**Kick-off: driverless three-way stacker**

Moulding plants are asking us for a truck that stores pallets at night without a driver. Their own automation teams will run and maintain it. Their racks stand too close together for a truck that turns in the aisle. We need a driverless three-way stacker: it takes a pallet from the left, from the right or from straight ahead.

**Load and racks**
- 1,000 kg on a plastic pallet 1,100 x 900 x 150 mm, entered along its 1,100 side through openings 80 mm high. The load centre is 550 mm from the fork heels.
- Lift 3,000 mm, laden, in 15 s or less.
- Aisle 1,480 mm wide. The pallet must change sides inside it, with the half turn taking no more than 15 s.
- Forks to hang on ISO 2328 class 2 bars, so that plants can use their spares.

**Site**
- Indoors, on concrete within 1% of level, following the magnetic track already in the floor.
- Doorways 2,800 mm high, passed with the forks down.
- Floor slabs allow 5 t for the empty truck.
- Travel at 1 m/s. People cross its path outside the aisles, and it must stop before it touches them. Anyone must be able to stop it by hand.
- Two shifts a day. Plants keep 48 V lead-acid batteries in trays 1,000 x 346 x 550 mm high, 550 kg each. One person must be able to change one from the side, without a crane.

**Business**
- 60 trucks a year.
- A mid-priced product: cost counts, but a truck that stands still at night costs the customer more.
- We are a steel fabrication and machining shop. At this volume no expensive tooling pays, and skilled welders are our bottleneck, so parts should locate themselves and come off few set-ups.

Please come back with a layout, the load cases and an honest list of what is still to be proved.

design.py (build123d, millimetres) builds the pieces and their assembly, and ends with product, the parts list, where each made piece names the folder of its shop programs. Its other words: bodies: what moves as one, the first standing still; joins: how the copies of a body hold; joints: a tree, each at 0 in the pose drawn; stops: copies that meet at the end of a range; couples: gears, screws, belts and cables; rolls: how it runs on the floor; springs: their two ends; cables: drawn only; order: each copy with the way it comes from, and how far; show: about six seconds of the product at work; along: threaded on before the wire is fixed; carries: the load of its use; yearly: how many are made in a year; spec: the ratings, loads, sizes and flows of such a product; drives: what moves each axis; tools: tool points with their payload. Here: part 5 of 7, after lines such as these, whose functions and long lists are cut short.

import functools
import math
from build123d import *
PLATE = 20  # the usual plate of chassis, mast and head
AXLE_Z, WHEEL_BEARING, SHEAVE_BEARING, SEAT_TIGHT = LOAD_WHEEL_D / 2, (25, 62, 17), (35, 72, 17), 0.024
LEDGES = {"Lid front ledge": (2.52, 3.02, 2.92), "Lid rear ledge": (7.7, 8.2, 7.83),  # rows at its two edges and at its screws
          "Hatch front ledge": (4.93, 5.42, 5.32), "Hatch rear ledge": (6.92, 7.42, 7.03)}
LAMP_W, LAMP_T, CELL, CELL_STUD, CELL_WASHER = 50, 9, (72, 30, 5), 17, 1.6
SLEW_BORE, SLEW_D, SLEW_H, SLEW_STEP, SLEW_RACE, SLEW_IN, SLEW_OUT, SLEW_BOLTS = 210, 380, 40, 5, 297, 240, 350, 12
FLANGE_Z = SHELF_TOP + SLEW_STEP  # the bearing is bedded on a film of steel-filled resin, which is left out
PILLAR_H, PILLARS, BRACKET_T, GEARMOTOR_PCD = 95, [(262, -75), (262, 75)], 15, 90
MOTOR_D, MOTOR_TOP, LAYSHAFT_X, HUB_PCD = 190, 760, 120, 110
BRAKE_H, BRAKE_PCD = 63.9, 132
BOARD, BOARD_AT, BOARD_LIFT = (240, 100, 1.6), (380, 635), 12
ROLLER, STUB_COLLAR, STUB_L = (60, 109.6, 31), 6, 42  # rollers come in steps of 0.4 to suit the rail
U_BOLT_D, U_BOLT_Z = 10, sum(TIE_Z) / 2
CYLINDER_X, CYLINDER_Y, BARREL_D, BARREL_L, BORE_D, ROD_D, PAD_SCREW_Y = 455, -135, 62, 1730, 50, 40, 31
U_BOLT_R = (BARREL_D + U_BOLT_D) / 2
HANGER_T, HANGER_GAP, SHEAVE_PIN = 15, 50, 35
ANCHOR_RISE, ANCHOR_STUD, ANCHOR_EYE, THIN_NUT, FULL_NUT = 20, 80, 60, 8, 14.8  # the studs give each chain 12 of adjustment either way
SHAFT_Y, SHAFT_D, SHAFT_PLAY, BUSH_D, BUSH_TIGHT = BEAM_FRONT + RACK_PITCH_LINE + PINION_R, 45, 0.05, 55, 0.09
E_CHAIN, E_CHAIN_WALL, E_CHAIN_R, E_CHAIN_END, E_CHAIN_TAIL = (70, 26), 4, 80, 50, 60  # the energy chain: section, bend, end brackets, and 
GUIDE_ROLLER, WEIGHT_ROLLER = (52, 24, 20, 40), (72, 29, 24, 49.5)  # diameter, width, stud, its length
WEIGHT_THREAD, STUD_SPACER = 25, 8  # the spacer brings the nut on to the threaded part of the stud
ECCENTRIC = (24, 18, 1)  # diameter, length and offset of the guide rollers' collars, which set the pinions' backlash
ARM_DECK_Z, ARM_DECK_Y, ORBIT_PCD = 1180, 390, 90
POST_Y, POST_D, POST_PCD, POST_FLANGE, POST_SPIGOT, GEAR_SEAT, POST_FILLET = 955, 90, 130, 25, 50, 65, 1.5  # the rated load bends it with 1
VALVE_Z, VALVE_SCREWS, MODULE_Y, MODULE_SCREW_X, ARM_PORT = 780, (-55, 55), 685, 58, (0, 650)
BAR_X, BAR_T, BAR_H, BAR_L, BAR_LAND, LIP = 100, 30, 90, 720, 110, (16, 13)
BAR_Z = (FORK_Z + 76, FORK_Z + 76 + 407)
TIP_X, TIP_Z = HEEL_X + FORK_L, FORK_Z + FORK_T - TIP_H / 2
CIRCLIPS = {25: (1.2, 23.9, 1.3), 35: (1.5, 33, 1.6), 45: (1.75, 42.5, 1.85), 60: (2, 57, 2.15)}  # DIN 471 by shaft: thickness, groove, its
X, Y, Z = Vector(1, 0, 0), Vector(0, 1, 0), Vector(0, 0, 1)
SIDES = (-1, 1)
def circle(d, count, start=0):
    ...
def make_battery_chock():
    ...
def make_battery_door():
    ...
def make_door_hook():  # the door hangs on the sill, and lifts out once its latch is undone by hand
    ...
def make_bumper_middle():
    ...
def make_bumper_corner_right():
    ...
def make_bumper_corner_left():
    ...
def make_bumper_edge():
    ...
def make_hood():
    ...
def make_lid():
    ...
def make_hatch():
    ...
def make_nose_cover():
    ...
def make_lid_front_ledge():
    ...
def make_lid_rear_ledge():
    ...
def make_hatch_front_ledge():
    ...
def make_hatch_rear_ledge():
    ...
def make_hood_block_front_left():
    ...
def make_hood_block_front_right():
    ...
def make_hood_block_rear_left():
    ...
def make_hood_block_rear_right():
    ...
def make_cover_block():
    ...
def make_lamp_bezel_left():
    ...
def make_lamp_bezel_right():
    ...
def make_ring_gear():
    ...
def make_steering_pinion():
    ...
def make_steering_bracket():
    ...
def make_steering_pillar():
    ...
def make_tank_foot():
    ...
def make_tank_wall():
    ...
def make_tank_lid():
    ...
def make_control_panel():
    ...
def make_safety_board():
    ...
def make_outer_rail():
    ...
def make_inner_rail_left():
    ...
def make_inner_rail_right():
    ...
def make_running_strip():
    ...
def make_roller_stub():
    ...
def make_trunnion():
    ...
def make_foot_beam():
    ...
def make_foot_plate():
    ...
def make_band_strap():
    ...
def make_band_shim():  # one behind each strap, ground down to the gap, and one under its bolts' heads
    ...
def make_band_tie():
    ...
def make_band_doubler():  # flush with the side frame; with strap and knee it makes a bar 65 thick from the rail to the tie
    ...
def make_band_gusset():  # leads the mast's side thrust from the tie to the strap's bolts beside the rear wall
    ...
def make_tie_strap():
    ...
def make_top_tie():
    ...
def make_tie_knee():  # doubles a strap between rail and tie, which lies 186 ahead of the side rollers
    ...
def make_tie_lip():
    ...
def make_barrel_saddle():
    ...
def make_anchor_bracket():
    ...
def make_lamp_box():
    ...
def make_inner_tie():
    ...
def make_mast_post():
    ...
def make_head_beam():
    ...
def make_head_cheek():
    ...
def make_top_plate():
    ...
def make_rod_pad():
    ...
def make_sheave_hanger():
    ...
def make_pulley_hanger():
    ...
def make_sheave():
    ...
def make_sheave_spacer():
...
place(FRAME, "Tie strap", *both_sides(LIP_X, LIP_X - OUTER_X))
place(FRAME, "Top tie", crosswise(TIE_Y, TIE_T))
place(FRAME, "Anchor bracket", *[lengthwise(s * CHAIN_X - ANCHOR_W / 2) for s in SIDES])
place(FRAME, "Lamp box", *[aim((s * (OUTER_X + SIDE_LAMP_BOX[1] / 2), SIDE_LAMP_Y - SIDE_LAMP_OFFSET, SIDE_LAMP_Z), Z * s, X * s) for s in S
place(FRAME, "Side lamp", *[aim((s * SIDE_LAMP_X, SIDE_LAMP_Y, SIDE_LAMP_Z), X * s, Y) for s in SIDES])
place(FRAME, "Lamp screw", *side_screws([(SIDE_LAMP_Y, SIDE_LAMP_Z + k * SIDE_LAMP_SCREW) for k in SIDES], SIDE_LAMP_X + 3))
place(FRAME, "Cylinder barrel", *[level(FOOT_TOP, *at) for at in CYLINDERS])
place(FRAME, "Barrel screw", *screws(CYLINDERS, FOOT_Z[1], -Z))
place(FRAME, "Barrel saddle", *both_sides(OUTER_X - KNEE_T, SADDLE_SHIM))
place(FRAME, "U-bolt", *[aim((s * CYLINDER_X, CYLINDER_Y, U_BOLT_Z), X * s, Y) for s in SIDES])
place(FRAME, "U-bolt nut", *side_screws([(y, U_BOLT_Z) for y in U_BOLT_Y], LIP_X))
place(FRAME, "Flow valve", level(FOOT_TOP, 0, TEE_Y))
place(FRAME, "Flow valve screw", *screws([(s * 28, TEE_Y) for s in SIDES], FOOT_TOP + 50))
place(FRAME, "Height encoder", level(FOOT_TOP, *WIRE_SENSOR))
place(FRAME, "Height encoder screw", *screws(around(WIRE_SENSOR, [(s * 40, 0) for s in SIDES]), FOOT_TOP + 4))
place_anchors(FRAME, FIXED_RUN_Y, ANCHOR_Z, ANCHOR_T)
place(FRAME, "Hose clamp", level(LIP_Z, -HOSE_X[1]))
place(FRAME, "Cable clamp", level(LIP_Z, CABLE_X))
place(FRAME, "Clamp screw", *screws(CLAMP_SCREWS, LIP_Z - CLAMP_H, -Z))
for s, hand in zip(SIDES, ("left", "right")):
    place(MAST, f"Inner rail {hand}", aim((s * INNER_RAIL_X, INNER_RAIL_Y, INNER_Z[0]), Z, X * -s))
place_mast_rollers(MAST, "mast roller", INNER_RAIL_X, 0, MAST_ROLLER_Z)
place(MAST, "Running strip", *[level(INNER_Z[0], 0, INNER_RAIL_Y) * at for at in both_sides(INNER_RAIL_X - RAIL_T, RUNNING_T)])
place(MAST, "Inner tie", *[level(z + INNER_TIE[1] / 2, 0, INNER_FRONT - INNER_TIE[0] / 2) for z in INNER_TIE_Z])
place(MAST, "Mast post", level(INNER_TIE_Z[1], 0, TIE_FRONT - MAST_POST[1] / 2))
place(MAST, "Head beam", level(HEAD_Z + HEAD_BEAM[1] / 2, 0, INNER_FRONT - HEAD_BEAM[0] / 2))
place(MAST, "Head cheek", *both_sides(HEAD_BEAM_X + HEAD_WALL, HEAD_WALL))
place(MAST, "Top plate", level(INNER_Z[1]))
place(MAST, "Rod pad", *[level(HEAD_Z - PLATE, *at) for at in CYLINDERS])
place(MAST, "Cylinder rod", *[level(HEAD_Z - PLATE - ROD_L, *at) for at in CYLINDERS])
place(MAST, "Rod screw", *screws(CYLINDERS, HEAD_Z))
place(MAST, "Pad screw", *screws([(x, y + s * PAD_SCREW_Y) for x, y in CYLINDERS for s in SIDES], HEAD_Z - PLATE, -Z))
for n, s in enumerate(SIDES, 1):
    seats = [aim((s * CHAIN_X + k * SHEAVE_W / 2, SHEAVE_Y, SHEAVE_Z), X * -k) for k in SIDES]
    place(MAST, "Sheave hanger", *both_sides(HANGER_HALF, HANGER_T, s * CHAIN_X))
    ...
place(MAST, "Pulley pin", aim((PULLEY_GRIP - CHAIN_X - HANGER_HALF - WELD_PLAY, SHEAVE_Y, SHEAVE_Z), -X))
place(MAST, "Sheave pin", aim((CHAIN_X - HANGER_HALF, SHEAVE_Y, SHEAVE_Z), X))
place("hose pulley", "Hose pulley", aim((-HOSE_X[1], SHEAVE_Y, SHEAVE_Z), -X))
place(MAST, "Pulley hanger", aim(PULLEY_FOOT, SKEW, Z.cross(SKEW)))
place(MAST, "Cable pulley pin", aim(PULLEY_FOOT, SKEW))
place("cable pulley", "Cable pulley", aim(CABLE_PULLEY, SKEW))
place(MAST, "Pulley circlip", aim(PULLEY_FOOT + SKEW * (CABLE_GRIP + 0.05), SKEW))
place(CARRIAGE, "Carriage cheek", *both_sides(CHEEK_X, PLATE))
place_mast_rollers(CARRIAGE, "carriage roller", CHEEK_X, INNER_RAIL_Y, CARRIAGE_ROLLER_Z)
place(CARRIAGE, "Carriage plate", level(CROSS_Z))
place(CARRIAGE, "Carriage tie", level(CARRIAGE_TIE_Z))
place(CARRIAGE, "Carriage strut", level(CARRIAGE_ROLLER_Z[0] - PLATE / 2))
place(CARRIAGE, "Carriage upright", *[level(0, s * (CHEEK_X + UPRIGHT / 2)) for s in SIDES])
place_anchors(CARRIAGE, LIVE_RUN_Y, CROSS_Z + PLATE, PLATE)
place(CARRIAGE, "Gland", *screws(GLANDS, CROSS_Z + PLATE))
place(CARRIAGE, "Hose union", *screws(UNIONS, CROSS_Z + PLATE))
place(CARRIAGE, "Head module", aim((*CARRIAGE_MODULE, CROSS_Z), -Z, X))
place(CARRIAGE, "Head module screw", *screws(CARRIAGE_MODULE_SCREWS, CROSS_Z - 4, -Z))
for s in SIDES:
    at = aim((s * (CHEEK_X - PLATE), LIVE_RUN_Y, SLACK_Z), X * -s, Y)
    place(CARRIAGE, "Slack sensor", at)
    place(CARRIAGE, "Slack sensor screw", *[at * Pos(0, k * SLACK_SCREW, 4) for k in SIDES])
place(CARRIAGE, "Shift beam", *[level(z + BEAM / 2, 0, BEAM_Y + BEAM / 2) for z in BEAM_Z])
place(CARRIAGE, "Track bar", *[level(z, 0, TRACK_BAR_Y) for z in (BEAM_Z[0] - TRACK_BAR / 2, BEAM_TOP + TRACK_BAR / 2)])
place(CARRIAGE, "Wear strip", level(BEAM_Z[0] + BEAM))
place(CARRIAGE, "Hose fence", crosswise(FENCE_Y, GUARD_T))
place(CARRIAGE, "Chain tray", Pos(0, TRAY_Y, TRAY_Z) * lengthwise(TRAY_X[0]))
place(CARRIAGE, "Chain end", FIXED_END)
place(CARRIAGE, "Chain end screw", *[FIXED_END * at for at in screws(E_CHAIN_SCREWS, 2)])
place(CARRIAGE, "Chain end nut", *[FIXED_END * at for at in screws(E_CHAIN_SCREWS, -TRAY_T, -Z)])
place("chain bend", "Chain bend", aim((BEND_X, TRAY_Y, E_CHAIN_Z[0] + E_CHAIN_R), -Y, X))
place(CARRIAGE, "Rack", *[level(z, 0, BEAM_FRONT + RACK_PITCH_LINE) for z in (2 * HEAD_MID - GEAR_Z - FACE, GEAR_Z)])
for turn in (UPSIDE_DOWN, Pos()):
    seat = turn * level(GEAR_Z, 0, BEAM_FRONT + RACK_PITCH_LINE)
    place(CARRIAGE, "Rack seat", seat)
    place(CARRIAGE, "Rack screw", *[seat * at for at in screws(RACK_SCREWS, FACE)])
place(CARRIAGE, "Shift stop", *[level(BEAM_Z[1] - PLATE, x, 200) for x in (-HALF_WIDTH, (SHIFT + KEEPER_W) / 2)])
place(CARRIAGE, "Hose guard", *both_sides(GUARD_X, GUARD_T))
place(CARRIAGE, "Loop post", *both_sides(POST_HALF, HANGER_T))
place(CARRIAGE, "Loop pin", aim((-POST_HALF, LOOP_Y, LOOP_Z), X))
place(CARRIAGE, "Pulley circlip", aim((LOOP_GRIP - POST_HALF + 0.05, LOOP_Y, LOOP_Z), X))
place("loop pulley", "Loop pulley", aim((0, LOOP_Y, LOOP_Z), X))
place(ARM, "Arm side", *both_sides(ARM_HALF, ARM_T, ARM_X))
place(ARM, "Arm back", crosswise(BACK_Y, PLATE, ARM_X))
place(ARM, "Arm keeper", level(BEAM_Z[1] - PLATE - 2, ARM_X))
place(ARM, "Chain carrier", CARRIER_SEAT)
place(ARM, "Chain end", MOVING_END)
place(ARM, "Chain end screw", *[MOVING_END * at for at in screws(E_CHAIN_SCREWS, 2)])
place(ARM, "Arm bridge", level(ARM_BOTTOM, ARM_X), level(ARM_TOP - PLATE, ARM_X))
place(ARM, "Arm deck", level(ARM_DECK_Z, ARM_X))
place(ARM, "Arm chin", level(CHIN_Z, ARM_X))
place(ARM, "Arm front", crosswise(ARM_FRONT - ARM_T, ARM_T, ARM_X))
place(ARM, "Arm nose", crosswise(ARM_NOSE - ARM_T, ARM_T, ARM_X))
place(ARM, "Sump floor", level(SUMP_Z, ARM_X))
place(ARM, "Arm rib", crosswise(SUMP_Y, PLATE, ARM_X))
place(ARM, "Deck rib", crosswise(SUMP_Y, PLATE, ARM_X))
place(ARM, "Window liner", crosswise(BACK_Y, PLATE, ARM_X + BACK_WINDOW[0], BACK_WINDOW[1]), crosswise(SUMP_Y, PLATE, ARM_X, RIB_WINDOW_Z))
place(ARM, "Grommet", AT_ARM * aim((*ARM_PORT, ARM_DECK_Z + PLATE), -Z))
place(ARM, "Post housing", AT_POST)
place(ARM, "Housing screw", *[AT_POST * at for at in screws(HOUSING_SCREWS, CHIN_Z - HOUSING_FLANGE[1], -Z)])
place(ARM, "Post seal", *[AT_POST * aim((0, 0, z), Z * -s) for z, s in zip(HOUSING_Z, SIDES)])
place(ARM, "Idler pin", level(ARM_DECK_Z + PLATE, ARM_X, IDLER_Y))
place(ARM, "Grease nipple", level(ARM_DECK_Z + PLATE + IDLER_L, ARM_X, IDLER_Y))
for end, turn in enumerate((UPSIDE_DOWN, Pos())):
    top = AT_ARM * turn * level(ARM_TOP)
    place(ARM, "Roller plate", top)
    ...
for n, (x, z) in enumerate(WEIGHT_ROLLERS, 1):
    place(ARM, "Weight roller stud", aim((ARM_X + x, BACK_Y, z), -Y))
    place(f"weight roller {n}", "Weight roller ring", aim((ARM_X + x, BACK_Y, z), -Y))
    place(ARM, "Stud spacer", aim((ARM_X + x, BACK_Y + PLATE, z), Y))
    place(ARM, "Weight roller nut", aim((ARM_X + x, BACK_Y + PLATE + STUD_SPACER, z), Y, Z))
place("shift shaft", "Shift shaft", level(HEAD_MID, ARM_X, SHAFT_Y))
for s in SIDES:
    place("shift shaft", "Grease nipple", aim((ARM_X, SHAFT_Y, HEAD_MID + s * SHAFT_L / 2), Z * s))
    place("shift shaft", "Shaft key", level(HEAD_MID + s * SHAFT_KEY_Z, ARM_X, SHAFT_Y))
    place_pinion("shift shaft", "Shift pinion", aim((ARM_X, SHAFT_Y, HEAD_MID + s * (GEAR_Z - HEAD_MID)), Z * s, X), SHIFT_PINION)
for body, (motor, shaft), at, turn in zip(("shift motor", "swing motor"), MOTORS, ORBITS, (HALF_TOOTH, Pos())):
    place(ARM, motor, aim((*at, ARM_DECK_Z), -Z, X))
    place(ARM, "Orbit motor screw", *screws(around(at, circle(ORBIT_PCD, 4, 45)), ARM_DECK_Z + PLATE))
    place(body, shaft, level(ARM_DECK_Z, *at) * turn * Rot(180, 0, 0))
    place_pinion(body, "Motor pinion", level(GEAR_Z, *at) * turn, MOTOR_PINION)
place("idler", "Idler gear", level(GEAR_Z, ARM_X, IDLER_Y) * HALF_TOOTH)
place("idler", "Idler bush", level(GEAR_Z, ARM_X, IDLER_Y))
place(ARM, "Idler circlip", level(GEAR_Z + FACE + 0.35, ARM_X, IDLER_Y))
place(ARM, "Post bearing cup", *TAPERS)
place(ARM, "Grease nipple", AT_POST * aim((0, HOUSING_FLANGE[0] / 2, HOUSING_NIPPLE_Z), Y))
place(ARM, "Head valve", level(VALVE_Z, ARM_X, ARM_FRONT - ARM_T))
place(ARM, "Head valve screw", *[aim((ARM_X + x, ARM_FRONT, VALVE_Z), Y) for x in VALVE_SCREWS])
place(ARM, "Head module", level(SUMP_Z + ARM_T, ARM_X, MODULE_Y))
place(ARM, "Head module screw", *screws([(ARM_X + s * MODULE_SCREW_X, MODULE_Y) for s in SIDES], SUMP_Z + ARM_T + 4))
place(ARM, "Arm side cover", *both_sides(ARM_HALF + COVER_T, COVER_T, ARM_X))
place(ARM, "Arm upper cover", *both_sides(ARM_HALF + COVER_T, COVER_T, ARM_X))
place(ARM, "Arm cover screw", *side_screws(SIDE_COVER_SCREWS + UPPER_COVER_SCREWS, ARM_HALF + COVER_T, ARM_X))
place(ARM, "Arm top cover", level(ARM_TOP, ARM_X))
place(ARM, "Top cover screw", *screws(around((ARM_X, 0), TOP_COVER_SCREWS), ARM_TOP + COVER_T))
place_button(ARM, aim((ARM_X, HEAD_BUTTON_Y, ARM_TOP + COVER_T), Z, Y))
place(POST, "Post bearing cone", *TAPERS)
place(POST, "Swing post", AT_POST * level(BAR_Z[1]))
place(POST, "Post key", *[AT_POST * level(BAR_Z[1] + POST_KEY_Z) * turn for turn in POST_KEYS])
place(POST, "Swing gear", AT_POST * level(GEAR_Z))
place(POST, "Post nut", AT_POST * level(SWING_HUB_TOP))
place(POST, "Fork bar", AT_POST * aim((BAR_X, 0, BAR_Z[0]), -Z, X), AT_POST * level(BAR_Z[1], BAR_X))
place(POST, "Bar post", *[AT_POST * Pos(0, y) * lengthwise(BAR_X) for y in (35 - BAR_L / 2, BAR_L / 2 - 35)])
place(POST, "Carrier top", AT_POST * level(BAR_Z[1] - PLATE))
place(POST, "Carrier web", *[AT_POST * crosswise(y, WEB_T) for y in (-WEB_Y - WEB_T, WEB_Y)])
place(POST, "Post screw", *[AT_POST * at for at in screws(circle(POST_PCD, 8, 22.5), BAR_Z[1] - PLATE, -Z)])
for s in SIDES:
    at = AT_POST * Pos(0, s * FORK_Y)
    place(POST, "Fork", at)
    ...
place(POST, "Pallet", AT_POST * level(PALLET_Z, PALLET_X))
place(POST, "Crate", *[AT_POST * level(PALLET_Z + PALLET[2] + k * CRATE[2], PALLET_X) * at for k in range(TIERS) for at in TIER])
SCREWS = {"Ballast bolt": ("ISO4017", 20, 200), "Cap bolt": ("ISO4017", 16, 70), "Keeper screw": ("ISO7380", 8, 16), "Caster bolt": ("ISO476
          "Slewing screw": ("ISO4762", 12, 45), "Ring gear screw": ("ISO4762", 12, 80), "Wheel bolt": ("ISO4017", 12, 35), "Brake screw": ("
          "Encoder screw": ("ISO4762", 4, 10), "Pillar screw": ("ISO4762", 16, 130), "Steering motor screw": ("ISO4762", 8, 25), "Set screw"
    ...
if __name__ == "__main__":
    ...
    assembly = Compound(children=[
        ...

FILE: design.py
        *placed(make_screw(*SCREWS["Caster bolt"]), "Caster bolt"),  # Caster bolt
        *placed(make_slew_outer_ring(), "Slewing outer ring"),  # Slewing outer ring
        *placed(make_screw(*SCREWS["Slewing screw"]), "Slewing screw"),  # Slewing screw
        *placed(make_slew_inner_ring(), "Slewing inner ring"),  # Slewing inner ring
        *placed(make_ring_gear(), "Ring gear"),  # Ring gear
        *placed(make_screw(*SCREWS["Ring gear screw"]), "Ring gear screw"),  # Ring gear screw
        *placed(make_gearbox_case(), "Gearbox case"),  # Gearbox case
        *placed(make_drive_motor(), "Drive motor"),  # Drive motor
        *placed(make_drive_rotor(), "Drive rotor"),  # Drive rotor
        *placed(make_layshaft(), "Layshaft"),  # Layshaft
        *placed(make_wheel_shaft(), "Wheel shaft"),  # Wheel shaft
        *placed(make_drive_wheel(), "Drive wheel"),  # Drive wheel
        *placed(make_screw(*SCREWS["Wheel bolt"]), "Wheel bolt"),  # Wheel bolt
        *placed(make_brake(), "Brake"),  # Brake
        *placed(make_brake_disc(), "Brake disc"),  # Brake disc
        *placed(make_screw(*SCREWS["Brake screw"]), "Brake screw"),  # Brake screw
        *placed(make_travel_encoder(), "Travel encoder"),  # Travel encoder
        *placed(make_screw(*SCREWS["Encoder screw"]), "Encoder screw"),  # Encoder screw
        *placed(make_steering_pillar(), "Steering pillar"),  # Steering pillar
        *placed(make_steering_bracket(), "Steering bracket"),  # Steering bracket
        *placed(make_screw(*SCREWS["Pillar screw"]), "Pillar screw"),  # Pillar screw
        *placed(make_steering_motor(), "Steering motor"),  # Steering motor
        *placed(make_screw(*SCREWS["Steering motor screw"]), "Steering motor screw"),  # Steering motor screw
        *placed(make_steering_shaft(), "Steering shaft"),  # Steering shaft
        *placed(make_steering_pinion(), "Steering pinion"),  # Steering pinion
        *placed(make_screw(*SCREWS["Set screw"]), "Set screw"),  # Set screw
        *placed(make_tank_foot(), "Tank foot"),  # Tank foot
        *placed(make_tank_wall(), "Tank wall"),  # Tank wall
        *placed(make_tank_lid(), "Tank lid"),  # Tank lid
        *placed(make_screw(*SCREWS["Tank screw"]), "Tank screw"),  # Tank screw
        *placed(make_drain_ring(), "Drain ring"),  # Drain ring
        *placed(make_drain_plug(), "Drain plug"),  # Drain plug
        *placed(make_level_glass(), "Level glass"),  # Level glass
        *placed(make_power_pack(), "Power pack"),  # Power pack
        *placed(make_screw(*SCREWS["Manifold screw"]), "Manifold screw"),  # Manifold screw
        *placed(make_filler_cap(), "Filler cap"),  # Filler cap
        *placed(make_control_panel(), "Control panel"),  # Control panel
        *placed(make_screw(*SCREWS["Panel screw"]), "Panel screw"),  # Panel screw
        *placed(make_device("Motor controller"), "Motor controller"),  # Motor controller
        *placed(make_screw(*SCREWS["Device screw"]), "Device screw"),  # Device screw
        *placed(make_device("Contactor"), "Contactor"),  # Contactor
        *placed(make_device("Main fuse"), "Main fuse"),  # Main fuse
        *placed(make_device("Precharge resistor"), "Precharge resistor"),  # Precharge resistor
        *placed(make_device("Converter"), "Converter"),  # Converter
        *placed(make_device("Steering controller"), "Steering controller"),  # Steering controller
        *placed(make_device("Computer"), "Computer"),  # Computer
        *placed(make_device("Radio"), "Radio"),  # Radio
        *placed(make_device("Horn"), "Horn"),  # Horn
        *placed(make_device("Steering fuse"), "Steering fuse"),  # Steering fuse
        *placed(make_device("Converter fuse"), "Converter fuse"),  # Converter fuse
        *placed(make_device("Safety controller"), "Safety controller"),  # Safety controller
        *placed(make_board_spacer(), "Board spacer"),  # Board spacer
        *placed(make_safety_board(), "Safety board"),  # Safety board
        *placed(make_screw(*SCREWS["Board screw"]), "Board screw"),  # Board screw
        *placed(make_roller_track(), "Roller track"),  # Roller track
        *placed(make_screw(*SCREWS["Track screw"]), "Track screw"),  # Track screw
        *placed(make_battery(), "Battery"),  # Battery
        *placed(make_battery_plug(), "Battery plug"),  # Battery plug
        *placed(make_screw(*SCREWS["Battery plug screw"]), "Battery plug screw"),  # Battery plug screw
        *placed(make_battery_chock(), "Battery chock"),  # Battery chock
        *placed(make_screw(*SCREWS["Chock screw"]), "Chock screw"),  # Chock screw
        *placed(make_battery_door(), "Battery door"),  # Battery door
        *placed(make_door_latch(), "Door latch"),  # Door latch
        *placed(make_door_hook(), "Door hook"),  # Door hook
        *placed(make_stop_body(), "Stop button body"),  # Stop button body
        *placed(make_stop_head(), "Stop button head"),  # Stop button head
        *placed(make_stop_contacts(), "Stop button contacts"),  # Stop button contacts
        *placed(make_stop_nut(), "Stop button nut"),  # Stop button nut
        *placed(make_key_switch(), "Key switch"),  # Key switch
        *placed(make_stop_nut(), "Key switch nut"),  # Key switch nut
        *placed(make_pendant_socket(), "Pendant socket"),  # Pendant socket
        *placed(make_stop_nut(), "Pendant socket nut"),  # Pendant socket nut
        *placed(make_scanner(), "Obstacle scanner"),  # Obstacle scanner
        *placed(make_screw(*SCREWS["Scanner screw"]), "Scanner screw"),  # Scanner screw
        *placed(make_guide_sensor(), "Guide sensor"),  # Guide sensor
        *placed(make_earth_strap(), "Earth strap"),  # Earth strap
        *placed(make_screw(*SCREWS["Sensor screw"]), "Sensor screw"),  # Sensor screw
        *placed(make_switch_strip(), "Switch strip"),  # Switch strip
        *placed(make_bumper_edge(), "Bumper edge"),  # Bumper edge
        *placed(make_bumper_middle(), "Bumper middle"),  # Bumper middle
        *placed(make_bumper_corner_left(), "Bumper corner left"),  # Bumper corner left
        *placed(make_bumper_corner_right(), "Bumper corner right"),  # Bumper corner right
        *placed(make_nose_cover(), "Nose cover"),  # Nose cover
        *placed(make_hood(), "Hood"),  # Hood
        *placed(make_lid(), "Lid"),  # Lid
        *placed(make_hatch(), "Hatch"),  # Hatch
        *placed(make_lid_front_ledge(), "Lid front ledge"),  # Lid front ledge
        *placed(make_lid_rear_ledge(), "Lid rear ledge"),  # Lid rear ledge
        *placed(make_hatch_front_ledge(), "Hatch front ledge"),  # Hatch front ledge
        *placed(make_hatch_rear_ledge(), "Hatch rear ledge"),  # Hatch rear ledge
        *placed(make_lamp_bezel_left(), "Lamp bezel left"),  # Lamp bezel left
        *placed(make_lamp_bezel_right(), "Lamp bezel right"),  # Lamp bezel right
        *placed(make_hood_block_front_left(), "Hood block front left"),  # Hood block front left

        *placed(make_hood_block_front_right(), "Hood block front right"),  # Hood block front right
        *placed(make_hood_block_rear_left(), "Hood block rear left"),  # Hood block rear left
        *placed(make_hood_block_rear_right(), "Hood block rear right"),  # Hood block rear right
        *placed(make_cover_block(), "Cover block"),  # Cover block
        *placed(make_screw(*SCREWS["Cover screw"]), "Cover screw"),  # Cover screw
        *placed(make_screw(*SCREWS["Hood screw"]), "Hood screw"),  # Hood screw
        *placed(make_screw(*SCREWS["Lid screw"]), "Lid screw"),  # Lid screw
        *placed(make_screw(*SCREWS["Hatch screw"]), "Hatch screw"),  # Hatch screw
        *placed(make_ledge_insert(), "Ledge insert"),  # Ledge insert
        *placed(make_lamp_cell(), "Lamp cell"),  # Lamp cell
        *placed(make_cell_washer(), "Cell washer"),  # Cell washer
        *placed(make_nut(6, 10, 5.2), "Cell nut"),  # Cell nut
        *placed(make_outer_rail(), "Outer rail"),  # Outer rail
        *placed(make_running_strip(), "Running strip"),  # Running strip
        *placed(make_trunnion(), "Trunnion"),  # Trunnion
        *placed(make_trunnion_shim(), "Trunnion shim"),  # Trunnion shim
        *placed(make_foot_beam(), "Foot beam"),  # Foot beam
        *placed(make_foot_plate(), "Foot plate"),  # Foot plate
        *placed(make_band_strap(), "Band strap"),  # Band strap
        *placed(make_band_shim(), "Band shim"),  # Band shim
        *placed(make_band_tie(), "Band tie"),  # Band tie
        *placed(make_band_doubler(), "Band doubler"),  # Band doubler
        *placed(make_band_gusset(), "Band gusset"),  # Band gusset
        *placed(make_tie_knee(), "Tie knee"),  # Tie knee
        *placed(make_screw(*SCREWS["Band bolt"]), "Band bolt"),  # Band bolt
        *placed(make_tie_lip(), "Tie lip"),  # Tie lip
        *placed(make_tie_strap(), "Tie strap"),  # Tie strap
        *placed(make_top_tie(), "Top tie"),  # Top tie
        *placed(make_anchor_bracket(), "Anchor bracket"),  # Anchor bracket
        *placed(make_lamp_box(), "Lamp box"),  # Lamp box
        *placed(make_side_lamp(), "Side lamp"),  # Side lamp
        *placed(make_screw(*SCREWS["Lamp screw"]), "Lamp screw"),  # Lamp screw
        *placed(make_cylinder_barrel(), "Cylinder barrel"),  # Cylinder barrel
        *placed(make_screw(*SCREWS["Barrel screw"]), "Barrel screw"),  # Barrel screw
        *placed(make_barrel_saddle(), "Barrel saddle"),  # Barrel saddle
        *placed(make_u_bolt(), "U-bolt"),  # U-bolt
        *placed(make_nut(10, 16, 8.4), "U-bolt nut"),  # U-bolt nut
        *placed(make_flow_valve(), "Flow valve"),  # Flow valve
        *placed(make_screw(*SCREWS["Flow valve screw"]), "Flow valve screw"),  # Flow valve screw
        *placed(make_height_encoder(), "Height encoder"),  # Height encoder
        *placed(make_screw(*SCREWS["Height encoder screw"]), "Height encoder screw"),  # Height encoder screw
        *placed(make_chain_anchor(), "Chain anchor"),  # Chain anchor
        *placed(make_nut(16, 24, FULL_NUT), "Anchor nut"),  # Anchor nut
        *placed(make_nut(16, 24, THIN_NUT), "Thin nut"),  # Thin nut
        *placed(make_hose_clamp(), "Hose clamp"),  # Hose clamp
        *placed(make_cable_clamp(), "Cable clamp"),  # Cable clamp
        *placed(make_screw(*SCREWS["Clamp screw"]), "Clamp screw"),  # Clamp screw
        *placed(make_inner_rail_left(), "Inner rail left"),  # Inner rail left
        *placed(make_inner_rail_right(), "Inner rail right"),  # Inner rail right
        *placed(make_roller_stub(), "Roller stub"),  # Roller stub
        *placed(make_bearing_ring(*ROLLER, False), "Mast roller inner ring"),  # Mast roller inner ring
        *placed(make_bearing_ring(*ROLLER, True), "Mast roller outer ring"),  # Mast roller outer ring
        *placed(make_circlip(ROLLER[0]), "Roller circlip"),  # Roller circlip
        *placed(make_roller_shim(), "Roller shim"),  # Roller shim
        *placed(make_side_roller_holder(), "Side roller holder"),  # Side roller holder
        *placed(make_side_roller(), "Side roller"),  # Side roller
        *placed(make_inner_tie(), "Inner tie"),  # Inner tie
        *placed(make_mast_post(), "Mast post"),  # Mast post
        *placed(make_head_beam(), "Head beam"),  # Head beam
        *placed(make_head_cheek(), "Head cheek"),  # Head cheek
        *placed(make_top_plate(), "Top plate"),  # Top plate
        *placed(make_rod_pad(), "Rod pad"),  # Rod pad
        *placed(make_cylinder_rod(), "Cylinder rod"),  # Cylinder rod
        *placed(make_screw(*SCREWS["Rod screw"]), "Rod screw"),  # Rod screw
        *placed(make_screw(*SCREWS["Pad screw"]), "Pad screw"),  # Pad screw
        *placed(make_sheave_hanger(), "Sheave hanger"),  # Sheave hanger
        *placed(make_sheave(), "Sheave"),  # Sheave
        *placed(make_bearing_ring(*SHEAVE_BEARING, True), "Sheave bearing outer ring"),  # Sheave bearing outer ring
        *placed(make_bearing_ring(*SHEAVE_BEARING, False), "Sheave bearing inner ring"),  # Sheave bearing inner ring
        *placed(make_sheave_spacer(), "Sheave spacer"),  # Sheave spacer
        *placed(make_sheave_sleeve(), "Sheave sleeve"),  # Sheave sleeve
        *placed(make_circlip(SHEAVE_PIN), "Sheave circlip"),  # Sheave circlip
        *placed(make_pulley_pin(), "Pulley pin"),  # Pulley pin
        *placed(make_sheave_pin(), "Sheave pin"),  # Sheave pin
        *placed(make_hose_pulley(), "Hose pulley"),  # Hose pulley
        *placed(make_pulley_hanger(), "Pulley hanger"),  # Pulley hanger
        *placed(make_cable_pulley_pin(), "Cable pulley pin"),  # Cable pulley pin
        *placed(make_cable_pulley(), "Cable pulley"),  # Cable pulley
        *placed(make_circlip(25), "Pulley circlip"),  # Pulley circlip
        *placed(make_carriage_cheek(), "Carriage cheek"),  # Carriage cheek
        *placed(make_carriage_plate(), "Carriage plate"),  # Carriage plate
        *placed(make_carriage_tie(), "Carriage tie"),  # Carriage tie
        *placed(make_carriage_strut(), "Carriage strut"),  # Carriage strut
        *placed(make_carriage_upright(), "Carriage upright"),  # Carriage upright
        *placed(make_gland(), "Gland"),  # Gland
        *placed(make_hose_union(), "Hose union"),  # Hose union
        *placed(make_slack_sensor(), "Slack sensor"),  # Slack sensor
        *placed(make_screw(*SCREWS["Slack sensor screw"]), "Slack sensor screw"),  # Slack sensor screw
        *placed(make_shift_beam(), "Shift beam"),  # Shift beam
        *placed(make_track_bar(), "Track bar"),  # Track bar
        *placed(make_wear_strip(), "Wear strip"),  # Wear strip
        *placed(make_hose_fence(), "Hose fence"),  # Hose fence
        *placed(make_chain_tray(), "Chain tray"),  # Chain tray
        *placed(make_chain_end(), "Chain end"),  # Chain end
        *placed(make_screw(*SCREWS["Chain end screw"]), "Chain end screw"),  # Chain end screw
        *placed(make_nut(5, 8, 4.7), "Chain end nut"),  # Chain end nut
        *placed(make_chain_bend(), "Chain bend"),  # Chain bend
        *placed(make_rack(), "Rack"),  # Rack
        *placed(make_rack_seat(), "Rack seat"),  # Rack seat
        *placed(make_screw(*SCREWS["Rack screw"]), "Rack screw"),  # Rack screw
        *placed(make_shift_stop(), "Shift stop"),  # Shift stop
        *placed(make_hose_guard(), "Hose guard"),  # Hose guard
        *placed(make_loop_post(), "Loop post"),  # Loop post
        *placed(make_loop_pin(), "Loop pin"),  # Loop pin
        *placed(make_loop_pulley(), "Loop pulley"),  # Loop pulley
        *placed(make_arm_side(), "Arm side"),  # Arm side
        *placed(make_arm_back(), "Arm back"),  # Arm back
        *placed(make_arm_keeper(), "Arm keeper"),  # Arm keeper
        *placed(make_chain_carrier(), "Chain carrier"),  # Chain carrier
        *placed(make_arm_bridge(), "Arm bridge"),  # Arm bridge
        *placed(make_arm_deck(), "Arm deck"),  # Arm deck
        *placed(make_arm_chin(), "Arm chin"),  # Arm chin
        *placed(make_arm_front(), "Arm front"),  # Arm front
        *placed(make_arm_nose(), "Arm nose"),  # Arm nose
        *placed(make_sump_floor(), "Sump floor"),  # Sump floor
        *placed(make_arm_rib(), "Arm rib"),  # Arm rib
        *placed(make_deck_rib(), "Deck rib"),  # Deck rib
        *placed(make_window_liner(), "Window liner"),  # Window liner
        *placed(make_post_housing(), "Post housing"),  # Post housing
        *placed(make_screw(*SCREWS["Housing screw"]), "Housing screw"),  # Housing screw
        *placed(make_post_seal(), "Post seal"),  # Post seal
        *placed(make_idler_pin(), "Idler pin"),  # Idler pin
        *placed(make_grease_nipple_nipple(), "Grease nipple"),  # Grease nipple
        *placed(make_roller_plate(), "Roller plate"),  # Roller plate
        *placed(make_shaft_bush(), "Shaft bush"),  # Shaft bush
        *placed(make_screw(*SCREWS["Roller plate screw"]), "Roller plate screw"),  # Roller plate screw
        *placed(make_dowel(), "Dowel"),  # Dowel
        *placed(make_nut(20, 30, 10), "Guide roller nut"),  # Guide roller nut
        *placed(make_roller_stud(*GUIDE_ROLLER, ECCENTRIC), "Guide roller stud"),  # Guide roller stud
        *placed(make_roller_ring(*GUIDE_ROLLER), "Guide roller ring"),  # Guide roller ring
        *placed(make_roller_stud(*WEIGHT_ROLLER), "Weight roller stud"),  # Weight roller stud
        *placed(make_roller_ring(*WEIGHT_ROLLER), "Weight roller ring"),  # Weight roller ring
        *placed(make_stud_spacer(), "Stud spacer"),  # Stud spacer
        *placed(make_nut(24, 36, 12), "Weight roller nut"),  # Weight roller nut
        *placed(make_shift_shaft(), "Shift shaft"),  # Shift shaft
        *placed(make_key(SHAFT_D, SHAFT_KEY_L), "Shaft key"),  # Shaft key
        *placed(make_shift_pinion(), "Shift pinion"),  # Shift pinion
        *placed(make_orbit_motor(), "Orbit motor"),  # Orbit motor
        *placed(make_screw(*SCREWS["Orbit motor screw"]), "Orbit motor screw"),  # Orbit motor screw
        *placed(make_orbit_shaft(), "Orbit shaft"),  # Orbit shaft
        *placed(make_swing_motor(), "Swing motor"),  # Swing motor
        *placed(make_orbit_shaft(), "Swing motor shaft"),  # Swing motor shaft
        *placed(make_motor_pinion(), "Motor pinion"),  # Motor pinion
        *placed(make_idler_gear(), "Idler gear"),  # Idler gear
        *placed(make_idler_bush(), "Idler bush"),  # Idler bush
        *placed(make_circlip(SHAFT_D), "Idler circlip"),  # Idler circlip
        *placed(make_taper_outer_ring(), "Post bearing cup"),  # Post bearing cup
        *placed(make_head_valve(), "Head valve"),  # Head valve
        *placed(make_screw(*SCREWS["Head valve screw"]), "Head valve screw"),  # Head valve screw
        *placed(make_head_module(), "Head module"),  # Head module
        *placed(make_screw(*SCREWS["Head module screw"]), "Head module screw"),  # Head module screw
        *placed(make_arm_side_cover(), "Arm side cover"),  # Arm side cover
        *placed(make_arm_upper_cover(), "Arm upper cover"),  # Arm upper cover
        *placed(make_screw(*SCREWS["Arm cover screw"]), "Arm cover screw"),  # Arm cover screw
        *placed(make_arm_top_cover(), "Arm top cover"),  # Arm top cover
        *placed(make_screw(*SCREWS["Top cover screw"]), "Top cover screw"),  # Top cover screw
        *placed(make_taper_inner_ring(), "Post bearing cone"),  # Post bearing cone
        *placed(make_swing_post(), "Swing post"),  # Swing post
        *placed(make_key(GEAR_SEAT, POST_KEY_L), "Post key"),  # Post key
        *placed(make_swing_gear(), "Swing gear"),  # Swing gear
        *placed(make_post_nut(), "Post nut"),  # Post nut
        *placed(make_fork_bar(), "Fork bar"),  # Fork bar
        *placed(make_bar_post(), "Bar post"),  # Bar post
        *placed(make_carrier_top(), "Carrier top"),  # Carrier top
        *placed(make_carrier_web(), "Carrier web"),  # Carrier web
        *placed(make_screw(*SCREWS["Post screw"]), "Post screw"),  # Post screw
        *placed(make_fork(), "Fork"),  # Fork
        *placed(make_screw(*SCREWS["Fork screw"]), "Fork screw"),  # Fork screw
        *placed(make_stop_washer(), "Stop washer"),  # Stop washer
        *placed(make_screw(*SCREWS["Swing stop"]), "Swing stop"),  # Swing stop
        *placed(make_tip_sensor(), "Tip sensor"),  # Tip sensor
        *placed(make_screw(*SCREWS["Tip screw"]), "Tip screw"),  # Tip screw
        *placed(make_pallet(), "Pallet"),  # Pallet
        *placed(make_crate(), "Crate"),  # Crate
    ])

# ======== Product
PALE, GREEN, SLATE, GREY, BLACK = "#c6d4bc paint", "#3e6a33 paint", "#3c434b paint", "#4b4e57 paint", "#17181a plastic"
S235, S355, C45 = "mild steel S235", "structural steel S355", "steel C45"
MADE = [
    (S355, PALE, ["Base plate", "Cross wall", "Leg plate", "Leg top", "Leg tip", "Rear wall", "Gusset", "Deck", "Bulkhead", "Shelf prop", "Drive shelf", "Side frame", "Side frame right", "Saddle", "Saddle cap",
                  "Steering stop", "Leg bridge", "Leg floor"]),
    (S355, "blackened steel", ["Rocker link"]),
    (S235, PALE, ["Bumper carrier", "Step cover", "Button plate", "Pin keeper", "Ballast plate", "Battery floor", "Nose ballast"]),
    (S235, GREEN, ["Battery door", "Door hook"]),
    (S355, SLATE, ["Outer rail", "Inner rail left", "Inner rail right", "Trunnion", "Foot plate", "Band strap", "Band tie", "Tie lip", "Tie strap", "Top tie", "Inner tie", "Mast post", "Head beam",
                   "Head cheek", "Top plate", "Rod pad", "Sheave hanger", "Roller stub", "Carriage cheek", "Carriage plate", "Shift beam", "Shift stop",
                   "Anchor bracket", "Loop post", "Tie knee", "Band doubler", "Band gusset", "Carriage tie", "Carriage strut", "Carriage upright", "Hose fence", "Rack seat"]),
    ("wear steel 450 HB", SLATE, ["Track bar", "Wear strip", "Running strip"]),
    ("wear steel 450 HB", "zinc steel", ["Band shim"]),  # a hard plate washer: it bridges the strap's wide holes under the bolts' heads
    (S235, SLATE, ["Foot beam", "Tank foot", "Tank wall", "Tank lid", "Steering bracket", "Battery chock", "Chain tray"]),
    (S235, "#33282a paint", ["Lamp box"]),
    (S235, "#b3a469 paint", ["Pulley hanger", "Hose guard"]),
    (S355, GREY, ["Arm side", "Arm back", "Arm keeper", "Arm bridge", "Arm deck", "Arm chin", "Arm front", "Arm nose", "Sump floor", "Arm rib", "Deck rib", "Post housing", "Idler pin", "Roller plate",
                  "Fork bar", "Bar post", "Carrier top", "Carrier web", "Chain carrier"]),
    (S235, GREY, ["Arm side cover", "Arm upper cover", "Arm top cover"]),
    (C45, "steel", ["Rack"]),
    (C45, "blackened steel", ["Sheave", "Wheel pin", "Wheel axle", "Sheave pin", "Pulley pin", "Cable pulley pin", "Loop pin"]),
    ("case-hardening steel 16MnCr5", "blackened steel", ["Steering pinion", "Shift pinion", "Motor pinion", "Idler gear", "Swing gear"]),
    ("alloy steel 42CrMo4", "blackened steel", ["Ring gear", "Swing post", "Shift shaft"]),
    (S235, "zinc steel", ["Wheel spacer", "Wheel sleeve", "Sheave spacer", "Sheave sleeve", "Steering pillar", "Barrel saddle", "Stud spacer"]),
    ("phosphor bronze", "bronze", ["Shaft bush", "Idler bush"]),
    ("acetal (POM)", BLACK, ["Hose pulley", "Cable pulley", "Loop pulley"]),
    ("aluminium 6061-T6", "aluminium", ["Control panel"]),
    ("FR4", "green", ["Safety board"]),
    ("foam", "#202226 rubber", ["Bumper edge", "Bumper middle", "Bumper corner left", "Bumper corner right"]),
    ("ABS", GREEN, ["Nose cover", "Hood"]),
    ("ABS", "#383233 paint", ["Lid", "Hatch"]),
    ("PA12", BLACK, [*LEDGES, *HOOD_BLOCK_NAMES, "Cover block"]),
    ("PA12", "#e0303c paint", ["Lamp bezel left", "Lamp bezel right"]),
]


def thread(d, start, way, length, male=False, pitch=None):
    pitch = pitch or {3: 0.5, 4: 0.7, 5: 0.8, 6: 1, 8: 1.25, 10: 1.5, 12: 1.75, 16: 2}[d]
    return {"male": male, "d": d, "pitch": pitch, "from": list(start), "to": list(Vector(start) + way * length)}


def unit(name, material, finish, grams, *threads):
    return {"bought": name, "material": material, "finish": finish, "grams": grams, **({"threads": list(threads)} if threads else {})}


WHEEL_DRIVE = "upright wheel drive: AC motor 48 V 4.5 kW 100 A, helical and bevel gearbox 20:1, taper roller wheel bearings"
STEERING_DRIVE = "planetary gear motor 48 V 400 W 75:1, 100 N m, with holding brake and absolute encoder"
POWER_PACK = ("hydraulic power pack 48 V 8 kW 200 A: gear pump 27 L/min, strainer, return filter, sealed manifold with 120 bar relief and load pressure sensor, "
              "lift, proportional lowering and head valves 24 V, lowering by hand")
ORBIT = "hydraulic orbital motor 315 cm3, 520 N m at 120 bar, shaft 32 in taper roller bearings, with spring-applied brake 600 N m that its ports release, and absolute encoder"
SWING_DRIVE = "hydraulic orbital motor 50 cm3 on a planetary gearbox 16:1, 600 N m, shaft 32, with spring-applied brake 800 N m that its ports release, and absolute encoder"
HEAD_VALVE = ("valve block with two proportional 4/3 sections, four coils 24 V 20 W and counterbalance valves; "
              "the swing section has a pressure reducing valve at 45 bar and two cross-port relief valves at 50 bar")
CYLINDER = "single-acting lift cylinder 50/40 x 1500, 200 bar, with wiper, rod seal, guide bands, breather and burst valve"
BRAKE = "spring-applied brake 32 N m with hand release, 24 V 40 W, bore 25, 148 x 63.9, flange"
CASTER = "sprung swivel caster, polyurethane 178 x 73, 900 kg, travel 12, preloaded to 100 kg"
SLEWING = "crossed roller slewing bearing 210 x 380 x 45, sealed, static 281 kN"
BUTTON = "emergency stop button 22 mm, 40 mm head, twist release, 2 NC"
KEY = "key switch 22 mm, off, automatic, manual and spring-return reset, a supply contact and three signal contacts, 48 V 2 A"
PENDANT = "socket 22 mm with cap, 12 poles, for the pendant with its two-channel hold-to-run switch"
SAFETY_CONTROLLER = ("programmable safety controller 24 V 8 W, category 4, PL e, with 32 inputs, four test pulse outputs, two safe outputs, "
                     "two pairs of field-select outputs for each of three scanners, speed and position monitor, and CANopen Safety")
SCANNER = "safety laser scanner 24 V 6 W, {} degrees, 4 m field, four field sets chosen by two complementary input pairs, two OSSD outputs and a warning output, on its bracket"
MAST_ROLLER = "sealed cylindrical roller mast bearing 60 x 109.6 x 31, static 95 kN"
THRUST_ROLLER = "sealed side thrust roller 40 x 26 on needles, in its holder of 50, static 36 kN"
WHEEL_BALLS, TAPER = "ball bearing 6305-2RS, 25 x 62 x 17", "taper roller bearing 32918, 90 x 125 x 23"
STEEL, GROUND = "bearing steel 100Cr6", "ground steel"
BOUGHT = {
    "Load wheel": unit("Vulkollan load wheel 127 x 100 for two 6305, 1250 kg rolling, 1900 kg standing", "steel and polyurethane", "#7a5a2a rubber", 4300),
    "Wheel bearing outer ring": unit(WHEEL_BALLS, STEEL, GROUND, 165), "Wheel bearing inner ring": unit(WHEEL_BALLS, STEEL, GROUND, 65),
    "Rocker bush": unit("wrapped dry bush 25 x 28 x 10, steel with PTFE and bronze lining", "steel", "bronze", 9),
    "Sheave bearing outer ring": unit("ball bearing 6207-2RS, 35 x 72 x 17", STEEL, GROUND, 200), "Sheave bearing inner ring": unit("ball bearing 6207-2RS, 35 x 72 x 17", STEEL, GROUND, 90),
    "Mast roller outer ring": unit(MAST_ROLLER, STEEL, GROUND, 1080), "Mast roller inner ring": unit(MAST_ROLLER, STEEL, GROUND, 400),
    "Side roller holder": unit(THRUST_ROLLER, STEEL, GROUND, 310), "Side roller": unit(THRUST_ROLLER, STEEL, GROUND, 220), "Roller shim": unit("shim ring 37 x 47 x 0.5, DIN 988", "steel", "steel", 2.6),
    "Post bearing cup": unit(TAPER, STEEL, GROUND, 270), "Post bearing cone": unit(TAPER, STEEL, GROUND, 560),
    "Post seal": unit("radial shaft seal DIN 3760 A 100 x 125 x 12", "rubber NBR", "black rubber", 75),
    "Guide roller ring": unit("eccentric track roller NUKRE 52", STEEL, GROUND, 240), "Guide roller stud": unit("eccentric track roller NUKRE 52", STEEL, GROUND, 230, thread(20, (0, 0, -19), -Z, 21, True, 1.5)),
    "Weight roller ring": unit("track roller NUKR 72", STEEL, GROUND, 600), "Weight roller stud": unit("track roller NUKR 72", STEEL, GROUND, 420, thread(24, (0, 0, WEIGHT_THREAD - WEIGHT_ROLLER[3]), -Z, WEIGHT_THREAD, True, 1.5)),
    "Guide roller nut": {"bought": "ISO4035 M20x1.5"}, "Weight roller nut": {"bought": "ISO4035 M24x1.5"}, "Anchor nut": {"bought": "ISO4032 M16"},
    "Thin nut": {"bought": "ISO4035 M16"}, "Cell nut": {"bought": "ISO4032 M6"}, "Dowel": {"bought": "ISO2338 20x40"}, "Ledge insert": {"bought": "INSERT M5x8"},
    "U-bolt nut": {"bought": "ISO4032 M10"}, "Chain end nut": {"bought": "ISO4032 M5"}, "Stop washer": {"bought": "ISO7089 M12"},
    "Trunnion shim": unit("shim ring 60 x 75 x 2, DIN 988", "steel", "steel", 25),
    "Grease nipple": unit("grease nipple M6, DIN 71412 A, straight", "zinc steel", "zinc steel", 3.1, thread(6, (0, 0, 0), -Z, GREASE_NIPPLE_DEEP, True)),
    "Gland": unit("split cable gland M20 x 1.5 for 10 to 14 mm", "brass", "chrome", 60, thread(20, (0, 0, 0), -Z, PLATE, True, 1.5)),
    "Hose union": unit("bulkhead union 12L, M20 x 1.5, 250 bar", "steel", "zinc steel", 95, thread(20, (0, 0, 0), -Z, PLATE, True, 1.5)),
    "U-bolt": unit(f"U-bolt M10 for a tube of {BARREL_D}", "steel", "zinc steel", 200, *[thread(U_BOLT_D, (s * U_BOLT_R, 0, U_BOLT_L), -Z, 30, True) for s in SIDES]),
    "Drain plug": unit("magnetic screw plug DIN 908 M16 x 1.5", "steel", "zinc steel", 22, thread(16, (0, 0, 0), -Z, 12, True, 1.5)),
    "Drain ring": unit("sealing ring DIN 7603 A 16 x 21 x 1.5", "copper", "copper", 2),
    "Level glass": unit("oil level sight glass M20 x 1.5 with seal", "brass", "brass", 35, thread(20, (0, 0, 0), -Z, 9, True, 1.5)),
    "Chain bend": unit(f"energy chain 70 x 26, bend radius {E_CHAIN_R}, 940 long", "PA6-GF30", BLACK, 850), "Chain end": unit("end bracket for an energy chain 70 x 26", "PA6-GF30", BLACK, 25),
    **{name: unit(what, "rubber EPDM", "black rubber", grams) for name, what, grams in (
        ("Port liner", "rubber edge channel for 20 mm plate, 420 long", 55), ("Window liner", "rubber edge channel for 20 mm plate, 465 long", 60),
        ("Grommet", "rubber grommet for a 30 mm hole in 20 mm plate", 10), ("Cell washer", "rubber washer 6 x 14 x 2", 0.3))},
    "Post nut": unit("bearing nut KMK12, M60 x 2, with locking screw", "steel", "blackened steel", 170, thread(60, (0, 0, 0), Z, 11, pitch=2)),
    **{name: unit("shaft circlip DIN 471 {} x {}, groove {} x {}".format(d, *CIRCLIPS[d]), "spring steel", "blackened spring steel", grams)
       for name, d, grams in (("Roller circlip", 60, 13), ("Idler circlip", 45, 7.2), ("Sheave circlip", 35, 4.1), ("Pulley circlip", 25, 1.8))},
    "Shaft key": unit(f"parallel key DIN6885 A 14 x 9 x {SHAFT_KEY_L}", C45, "steel", 66), "Post key": unit(f"parallel key DIN6885 A 18 x 11 x {POST_KEY_L}", C45, "steel", 103),
    "Caster plate": unit(CASTER, "steel", "zinc steel", 2300), "Caster spring": unit(CASTER, "spring steel", "blackened spring steel", 330), "Caster head": unit(CASTER, "steel", "zinc steel", 1000),
    "Caster fork": unit(CASTER, "steel", "zinc steel", 3900), "Caster wheel": unit(CASTER, "cast iron and polyurethane", "#7a5a2a rubber", 6500),
    "Slewing outer ring": unit(SLEWING, STEEL, GROUND, 11900), "Slewing inner ring": unit(SLEWING, STEEL, GROUND, 9400),
    "Gearbox case": unit(WHEEL_DRIVE, "ductile iron", "black paint", 48000, *[thread(12, (x, y, FLANGE_Z), -Z, 26) for x, y in circle(SLEW_IN, SLEW_BOLTS)]),
    "Drive motor": unit(WHEEL_DRIVE, "steel and copper", "grey paint", 33000, *[thread(6, (x, y, MOTOR_TOP), -Z, 16) for x, y in circle(BRAKE_PCD, 3, 90)]),
    "Drive rotor": unit(WHEEL_DRIVE, "steel", "steel", 17000), "Layshaft": unit(WHEEL_DRIVE, "steel", "steel", 6500),
    "Wheel shaft": unit(WHEEL_DRIVE, "steel", "steel", 11000, *[thread(12, (x, y, 0), Z, 23.8) for x, y in circle(HUB_PCD, 6)]),
    "Drive wheel": unit("polyurethane drive wheel 330 x 145, 2200 kg", "steel and polyurethane", "#7a5a2a rubber", 24000),
    "Brake": unit(BRAKE, "steel", "zinc steel", 4930, *[thread(4, (s * 36, 0, BRAKE_H), -Z, 12) for s in SIDES]), "Brake disc": unit(BRAKE, "steel", "black linings", 415),
    "Travel encoder": unit("bearingless magnetic encoder, 1024 lines, two independent sensing heads, 24 V", "aluminium", BLACK, 220),
    "Steering motor": unit(STEERING_DRIVE, "steel", "black paint", 10500, *[thread(8, (x, y, 0), Z, 20) for x, y in circle(GEARMOTOR_PCD, 4, 45)]), "Steering shaft": unit(STEERING_DRIVE, "steel", "steel", 550),
    "Power pack": unit(POWER_PACK, "steel, copper and aluminium", "black paint", 53500),
    "Filler cap": unit("filler breather M20 x 2.5 with seal", "PA6", "red plastic", 25, thread(20, (0, 0, 0), -Z, 10, True, 2.5)),
    "Flow valve": unit("lowering flow regulator block, three ports G1/2, 30 L/min", "steel", "brass", 1200),
    "Cylinder barrel": unit(CYLINDER, "steel", SLATE, 16500, thread(16, (0, 0, 0), Z, 28)), "Cylinder rod": unit(CYLINDER, "steel, hard chromed", "chrome", 17000, thread(16, (0, 0, ROD_L), -Z, 28)),
    "Chain anchor": unit("anchor bolt M16 for leaf chain BL634", "alloy steel 42CrMo4", "brass", 360, thread(16, (0, 0, 0), -Z, ANCHOR_STUD, True)),
    "Hose clamp": unit("rubber-lined clamp block for three hoses of 14 mm", "steel", "brass", 1200), "Cable clamp": unit("rubber-lined clamp block for a cable of 12 mm", "steel", "brass", 650),
    **{motor: unit(what, "cast iron", "black paint", grams, *[thread(12, (x, y, 0), Z, 24) for x, y in circle(ORBIT_PCD, 4, 45)])
       for motor, what, grams in (("Orbit motor", ORBIT, 13500), ("Swing motor", SWING_DRIVE, 13000))},
    "Orbit shaft": unit(ORBIT, "steel", "steel", 950), "Swing motor shaft": unit(SWING_DRIVE, "steel", "steel", 950),
    "Head valve": unit(HEAD_VALVE, "aluminium", "aluminium", 5300, *[thread(8, (x, 0, 0), -Y, 20) for x in VALVE_SCREWS]),
    "Head module": unit("CAN safety input and output module 24 V 4 A, with test pulse outputs", "aluminium", "grey paint", 650),
    "Battery": unit("lead-acid traction battery 48 V 320 Ah in a steel tray", "lead and steel", "#2b2d30 paint", 550000),
    "Roller track": unit("battery roller track 990 with guide flange", "steel", "zinc steel", 7800),
    "Motor controller": unit("AC motor controller 48 V 350 A with enable input", "aluminium", BLACK, 2900), "Steering controller": unit("steering controller 48 V 50 A with enable input", "aluminium", BLACK, 1200),
    "Contactor": unit("main contactor 48 V 400 A with mirror contact, coil 24 V 12 W", "bakelite", BLACK, 850), "Main fuse": unit("strip fuse 300 A in its holder", "bakelite", "white plastic", 200),
    "Steering fuse": unit("fuse 30 A 80 V in its holder", "bakelite", "white plastic", 70), "Converter fuse": unit("fuse 10 A 80 V in its holder", "bakelite", "white plastic", 70),
    "Horn": unit("warning sounder 24 V 5 W", "ABS", BLACK, 200), "Precharge resistor": unit("wirewound resistor 22 ohm 50 W in an aluminium case", "aluminium", "brass", 70),
    "Key switch": unit(KEY, "zinc", "chrome", 90, thread(22, (0, 0, -0.5), -Z, KEY_DEEP - 0.5, True, 1.5)), "Key switch nut": unit(KEY, "PA6", "grey plastic", 4, thread(22, (0, 0, -STOP_PANEL), -Z, STOP_NUT_H, pitch=1.5)),
    "Pendant socket": unit(PENDANT, "zinc", BLACK, 70, thread(22, (0, 0, -0.5), -Z, KEY_DEEP - 0.5, True, 1.5)),
    "Pendant socket nut": unit(PENDANT, "PA6", "grey plastic", 4, thread(22, (0, 0, -STOP_PANEL), -Z, STOP_NUT_H, pitch=1.5)),
    "Battery plug": unit("battery connector 320 A 80 V, mated pair with pull handle", "PA6-GF30", "blue plastic", 600), "Converter": unit("DC converter 48 V to 24 V 300 W", "aluminium", "aluminium", 1200),
    "Computer": unit("vehicle computer 24 V 20 W with safety CAN and guidance inputs", "aluminium", "grey paint", 1500), "Radio": unit("spread-spectrum radio modem 24 V 3 W", "ABS", "grey plastic", 250),
    "Safety controller": unit(SAFETY_CONTROLLER, "PC", "yellow plastic", 650),
    "Board spacer": unit("hexagon standoff M3 x 12, male and female", "brass", "brass", 2, thread(3, (0, 0, 0), -Z, 6, True), thread(3, (0, 0, BOARD_LIFT), -Z, 8)),
    "Stop button body": unit(BUTTON, "PA6", BLACK, 14, thread(22, (0, 0, -0.5), -Z, 12.5, True, 1.5)), "Stop button head": unit(BUTTON, "PA6", "red plastic", 14),
    "Stop button contacts": unit(BUTTON, "PA6", "grey plastic", 28), "Stop button nut": unit(BUTTON, "PA6", "grey plastic", 4, thread(22, (0, 0, -STOP_PANEL), -Z, STOP_NUT_H, pitch=1.5)),
    "Door latch": unit("panel latch screw M8 with square grip", "zinc", "chrome", 65, thread(8, (0, 0, 0), -Z, 16, True)),
    "Obstacle scanner": unit(SCANNER.format(180), "PC", BLACK, 600),
    "Leg scanner": unit(SCANNER.format(190), "PC", BLACK, 700),
    "Leg edge": unit("safety edge 165 x 42 x 8, two channels, normally closed, 24 V", "rubber", "black rubber", 60),
    "Slack sensor": unit("inductive sensor 24 V, range 15, for a slack chain", "PBT-GF30", BLACK, 90),
    "Switch strip": unit("bumper switch strip 24 x 4, two channels, normally closed, 24 V", "rubber", "yellow rubber", 300),
    "Guide sensor": unit("magnetic guide sensor 24 V 1 W", "aluminium", BLACK, 220), "Earth strap": unit("antistatic earthing strap", "rubber", "black rubber", 15),
    "Lamp cell": unit("amber LED lamp module 24 V 1.5 W on a hollow stud M6", "PC", "#ffb347 plastic", 16, thread(6, (0, 0, 0), -Z, CELL_STUD, True)), "Side lamp": unit("red LED warning lamp 24 V 3 W", "PC", "#f03038 plastic", 120),
    "Height encoder": unit("absolute draw-wire encoder 5 m, 24 V, two channels, CANopen Safety", "aluminium", "aluminium", 600),
    "Fork": unit("forged fork ISO 2328 class 2A, 100 x 35 x 1070, with lead grooves", "alloy steel 42CrMo4", "#b5202a paint", 42000, thread(12, (BAR_X + BAR_T - LIP[0] / 2, 0, BAR_Z[1]), Z, 30),
                 *[thread(5, (TIP_X, s * 30, TIP_Z), -X, 16) for s in SIDES]),
    "Tip sensor": unit("fork tip contact plate with photoelectric sensor 24 V", "steel", "#263843 paint", 190),
    "Pallet": {**unit("plastic pallet 1100 x 900 x 150", "PP", BLACK, 14000), "prop": True},
    "Crate": {**unit("folding crate 530 x 366 x 325 with lid", "PP", "#1b7a4a plastic", 2000), "prop": True},
    **{name: {"bought": f"{standard} {'' if standard == 'TAPPING' else 'M'}{d}x{length}"} for name, (standard, d, length) in SCREWS.items()},
}
PIECES = {name: {"folder": name.lower().replace(" ", "_"), "material": material, "finish": finish} for material, finish, names in MADE for name in names} | BOUGHT
PIECES["Swing post"]["threads"] = [thread(60, (0, 0, POST_THREAD + 1), Z, POST_L - POST_THREAD - 1, True, 2)]

WHERE = {copy: at for copy, _, _, at in COPIES}


def each(piece, *numbers):
    """The names of a piece's copies: all, or those numbered."""
    return [f"{piece}-{n}" for n in numbers] or [copy for copy, name, _, _ in COPIES if name == piece]


def joined(kind, first, *others):
    """Joins the copies of the first to those of each other piece in their order; the longer list is dealt out over the shorter."""
    a, pairs = each(first) if isinstance(first, str) else first, []
    for other in others:
        b = each(other) if isinstance(other, str) else other
        count = max(len(a), len(b))
        pairs += [[a[k * len(a) // count], b[k * len(b) // count], kind] for k in range(count)]
    return pairs


INNER_RAILS, SIDE_FRAMES = each("Inner rail left") + each("Inner rail right"), each("Side frame") + each("Side frame right")
INNER_PLATES, OUTER_PLATES = each("Leg plate", 1, 2), each("Leg plate", 3, 4)
WELDS = [  # MAG fillet welds
    ("Base plate", "Bumper carrier", "Cross wall", INNER_PLATES, "Rear wall", "Gusset"), ("Leg top", INNER_PLATES, OUTER_PLATES, "Saddle", "Rear wall"), ("Leg tip", INNER_PLATES, OUTER_PLATES),
    ("Base plate", each("Nose ballast", 1, 2)), (each("Nose ballast", 3, 4), each("Nose ballast", 1, 2), each("Nose ballast", 5, 6)),
    ("Leg floor", INNER_PLATES, OUTER_PLATES), ("Leg bridge", INNER_PLATES, OUTER_PLATES), ("Battery door", "Door hook"), ("Hose fence", "Chain tray"),
    ("Cross wall", INNER_PLATES), ("Rear wall", "Gusset", SIDE_FRAMES), ("Deck", "Rear wall", "Cross wall", "Bulkhead", "Shelf prop", SIDE_FRAMES), ("Step cover", OUTER_PLATES, "Rear wall"),
    ("Drive shelf", "Shelf prop", "Bulkhead", SIDE_FRAMES, "Steering stop"), (SIDE_FRAMES, "Bulkhead"), ("Tank wall", "Tank foot", "Tank lid"),
    ("Outer rail", "Trunnion", "Foot beam", "Foot plate", "Band strap", "Tie lip", "Tie strap", "Lamp box"), ("Foot beam", "Foot plate"), ("Band tie", "Band strap", "Band gusset"),
    ("Band strap", "Band doubler", "Band gusset"), ("Outer rail", each("Running strip", 1, 2)), (INNER_RAILS, each("Running strip", 3, 4)),
    ("Top tie", "Tie strap", "Tie lip"), ("Anchor bracket", "Tie lip"), (each("Button plate", 1), "Side frame"), (each("Button plate", 2, 3), "Side frame right"), (each("Button plate", 4), "Rear wall"),
    (each("Tie knee", 1, 2), "Outer rail", "Foot beam"), (each("Tie knee", 3, 4), "Outer rail", "Band strap", "Band tie"), (each("Tie knee", 5, 6), "Outer rail", "Tie strap", "Top tie"),
    (INNER_RAILS, each("Roller stub", 1, 2, 3, 4), *[each("Inner tie", n) for n in (1, 2, 3, 4)], "Head beam", "Top plate"), ("Mast post", each("Inner tie", 2, 3, 4)),
    ("Head beam", "Mast post", "Head cheek", "Top plate", "Sheave hanger", "Pulley hanger"),
    ("Carriage cheek", each("Roller stub", 5, 6, 7, 8), "Carriage plate", "Carriage tie", "Carriage strut", each("Shift beam", 1), each("Shift beam", 2)), ("Shift beam", "Track bar", "Rack seat"),
    ("Carriage upright", "Carriage cheek", each("Shift beam", 1), each("Shift beam", 2)),  # the grooves at the tubes' corners are filled flush
    (each("Shift beam", 1), "Wear strip", "Hose fence"), (each("Shift beam", 2), "Shift stop", "Hose guard", "Loop post", "Carriage tie"), ("Carriage plate", "Loop post"),
    ("Arm side", "Arm back", each("Arm bridge", 1), each("Arm bridge", 2), "Arm deck", "Arm chin", "Arm front", "Arm nose", "Sump floor", "Arm rib", "Deck rib"),
    ("Arm rib", "Arm deck", "Sump floor", each("Arm bridge", 1)), ("Deck rib", "Arm deck", each("Arm bridge", 2)), ("Arm front", "Arm chin", "Sump floor"),
    ("Arm back", "Arm keeper", "Chain carrier"), ("Arm deck", "Idler pin"), ("Arm nose", "Arm deck", "Arm chin"),
    ("Carrier top", each("Fork bar", 2), "Carrier web"), *[(each("Fork bar", n), "Bar post", "Carrier web") for n in (1, 2)],
]
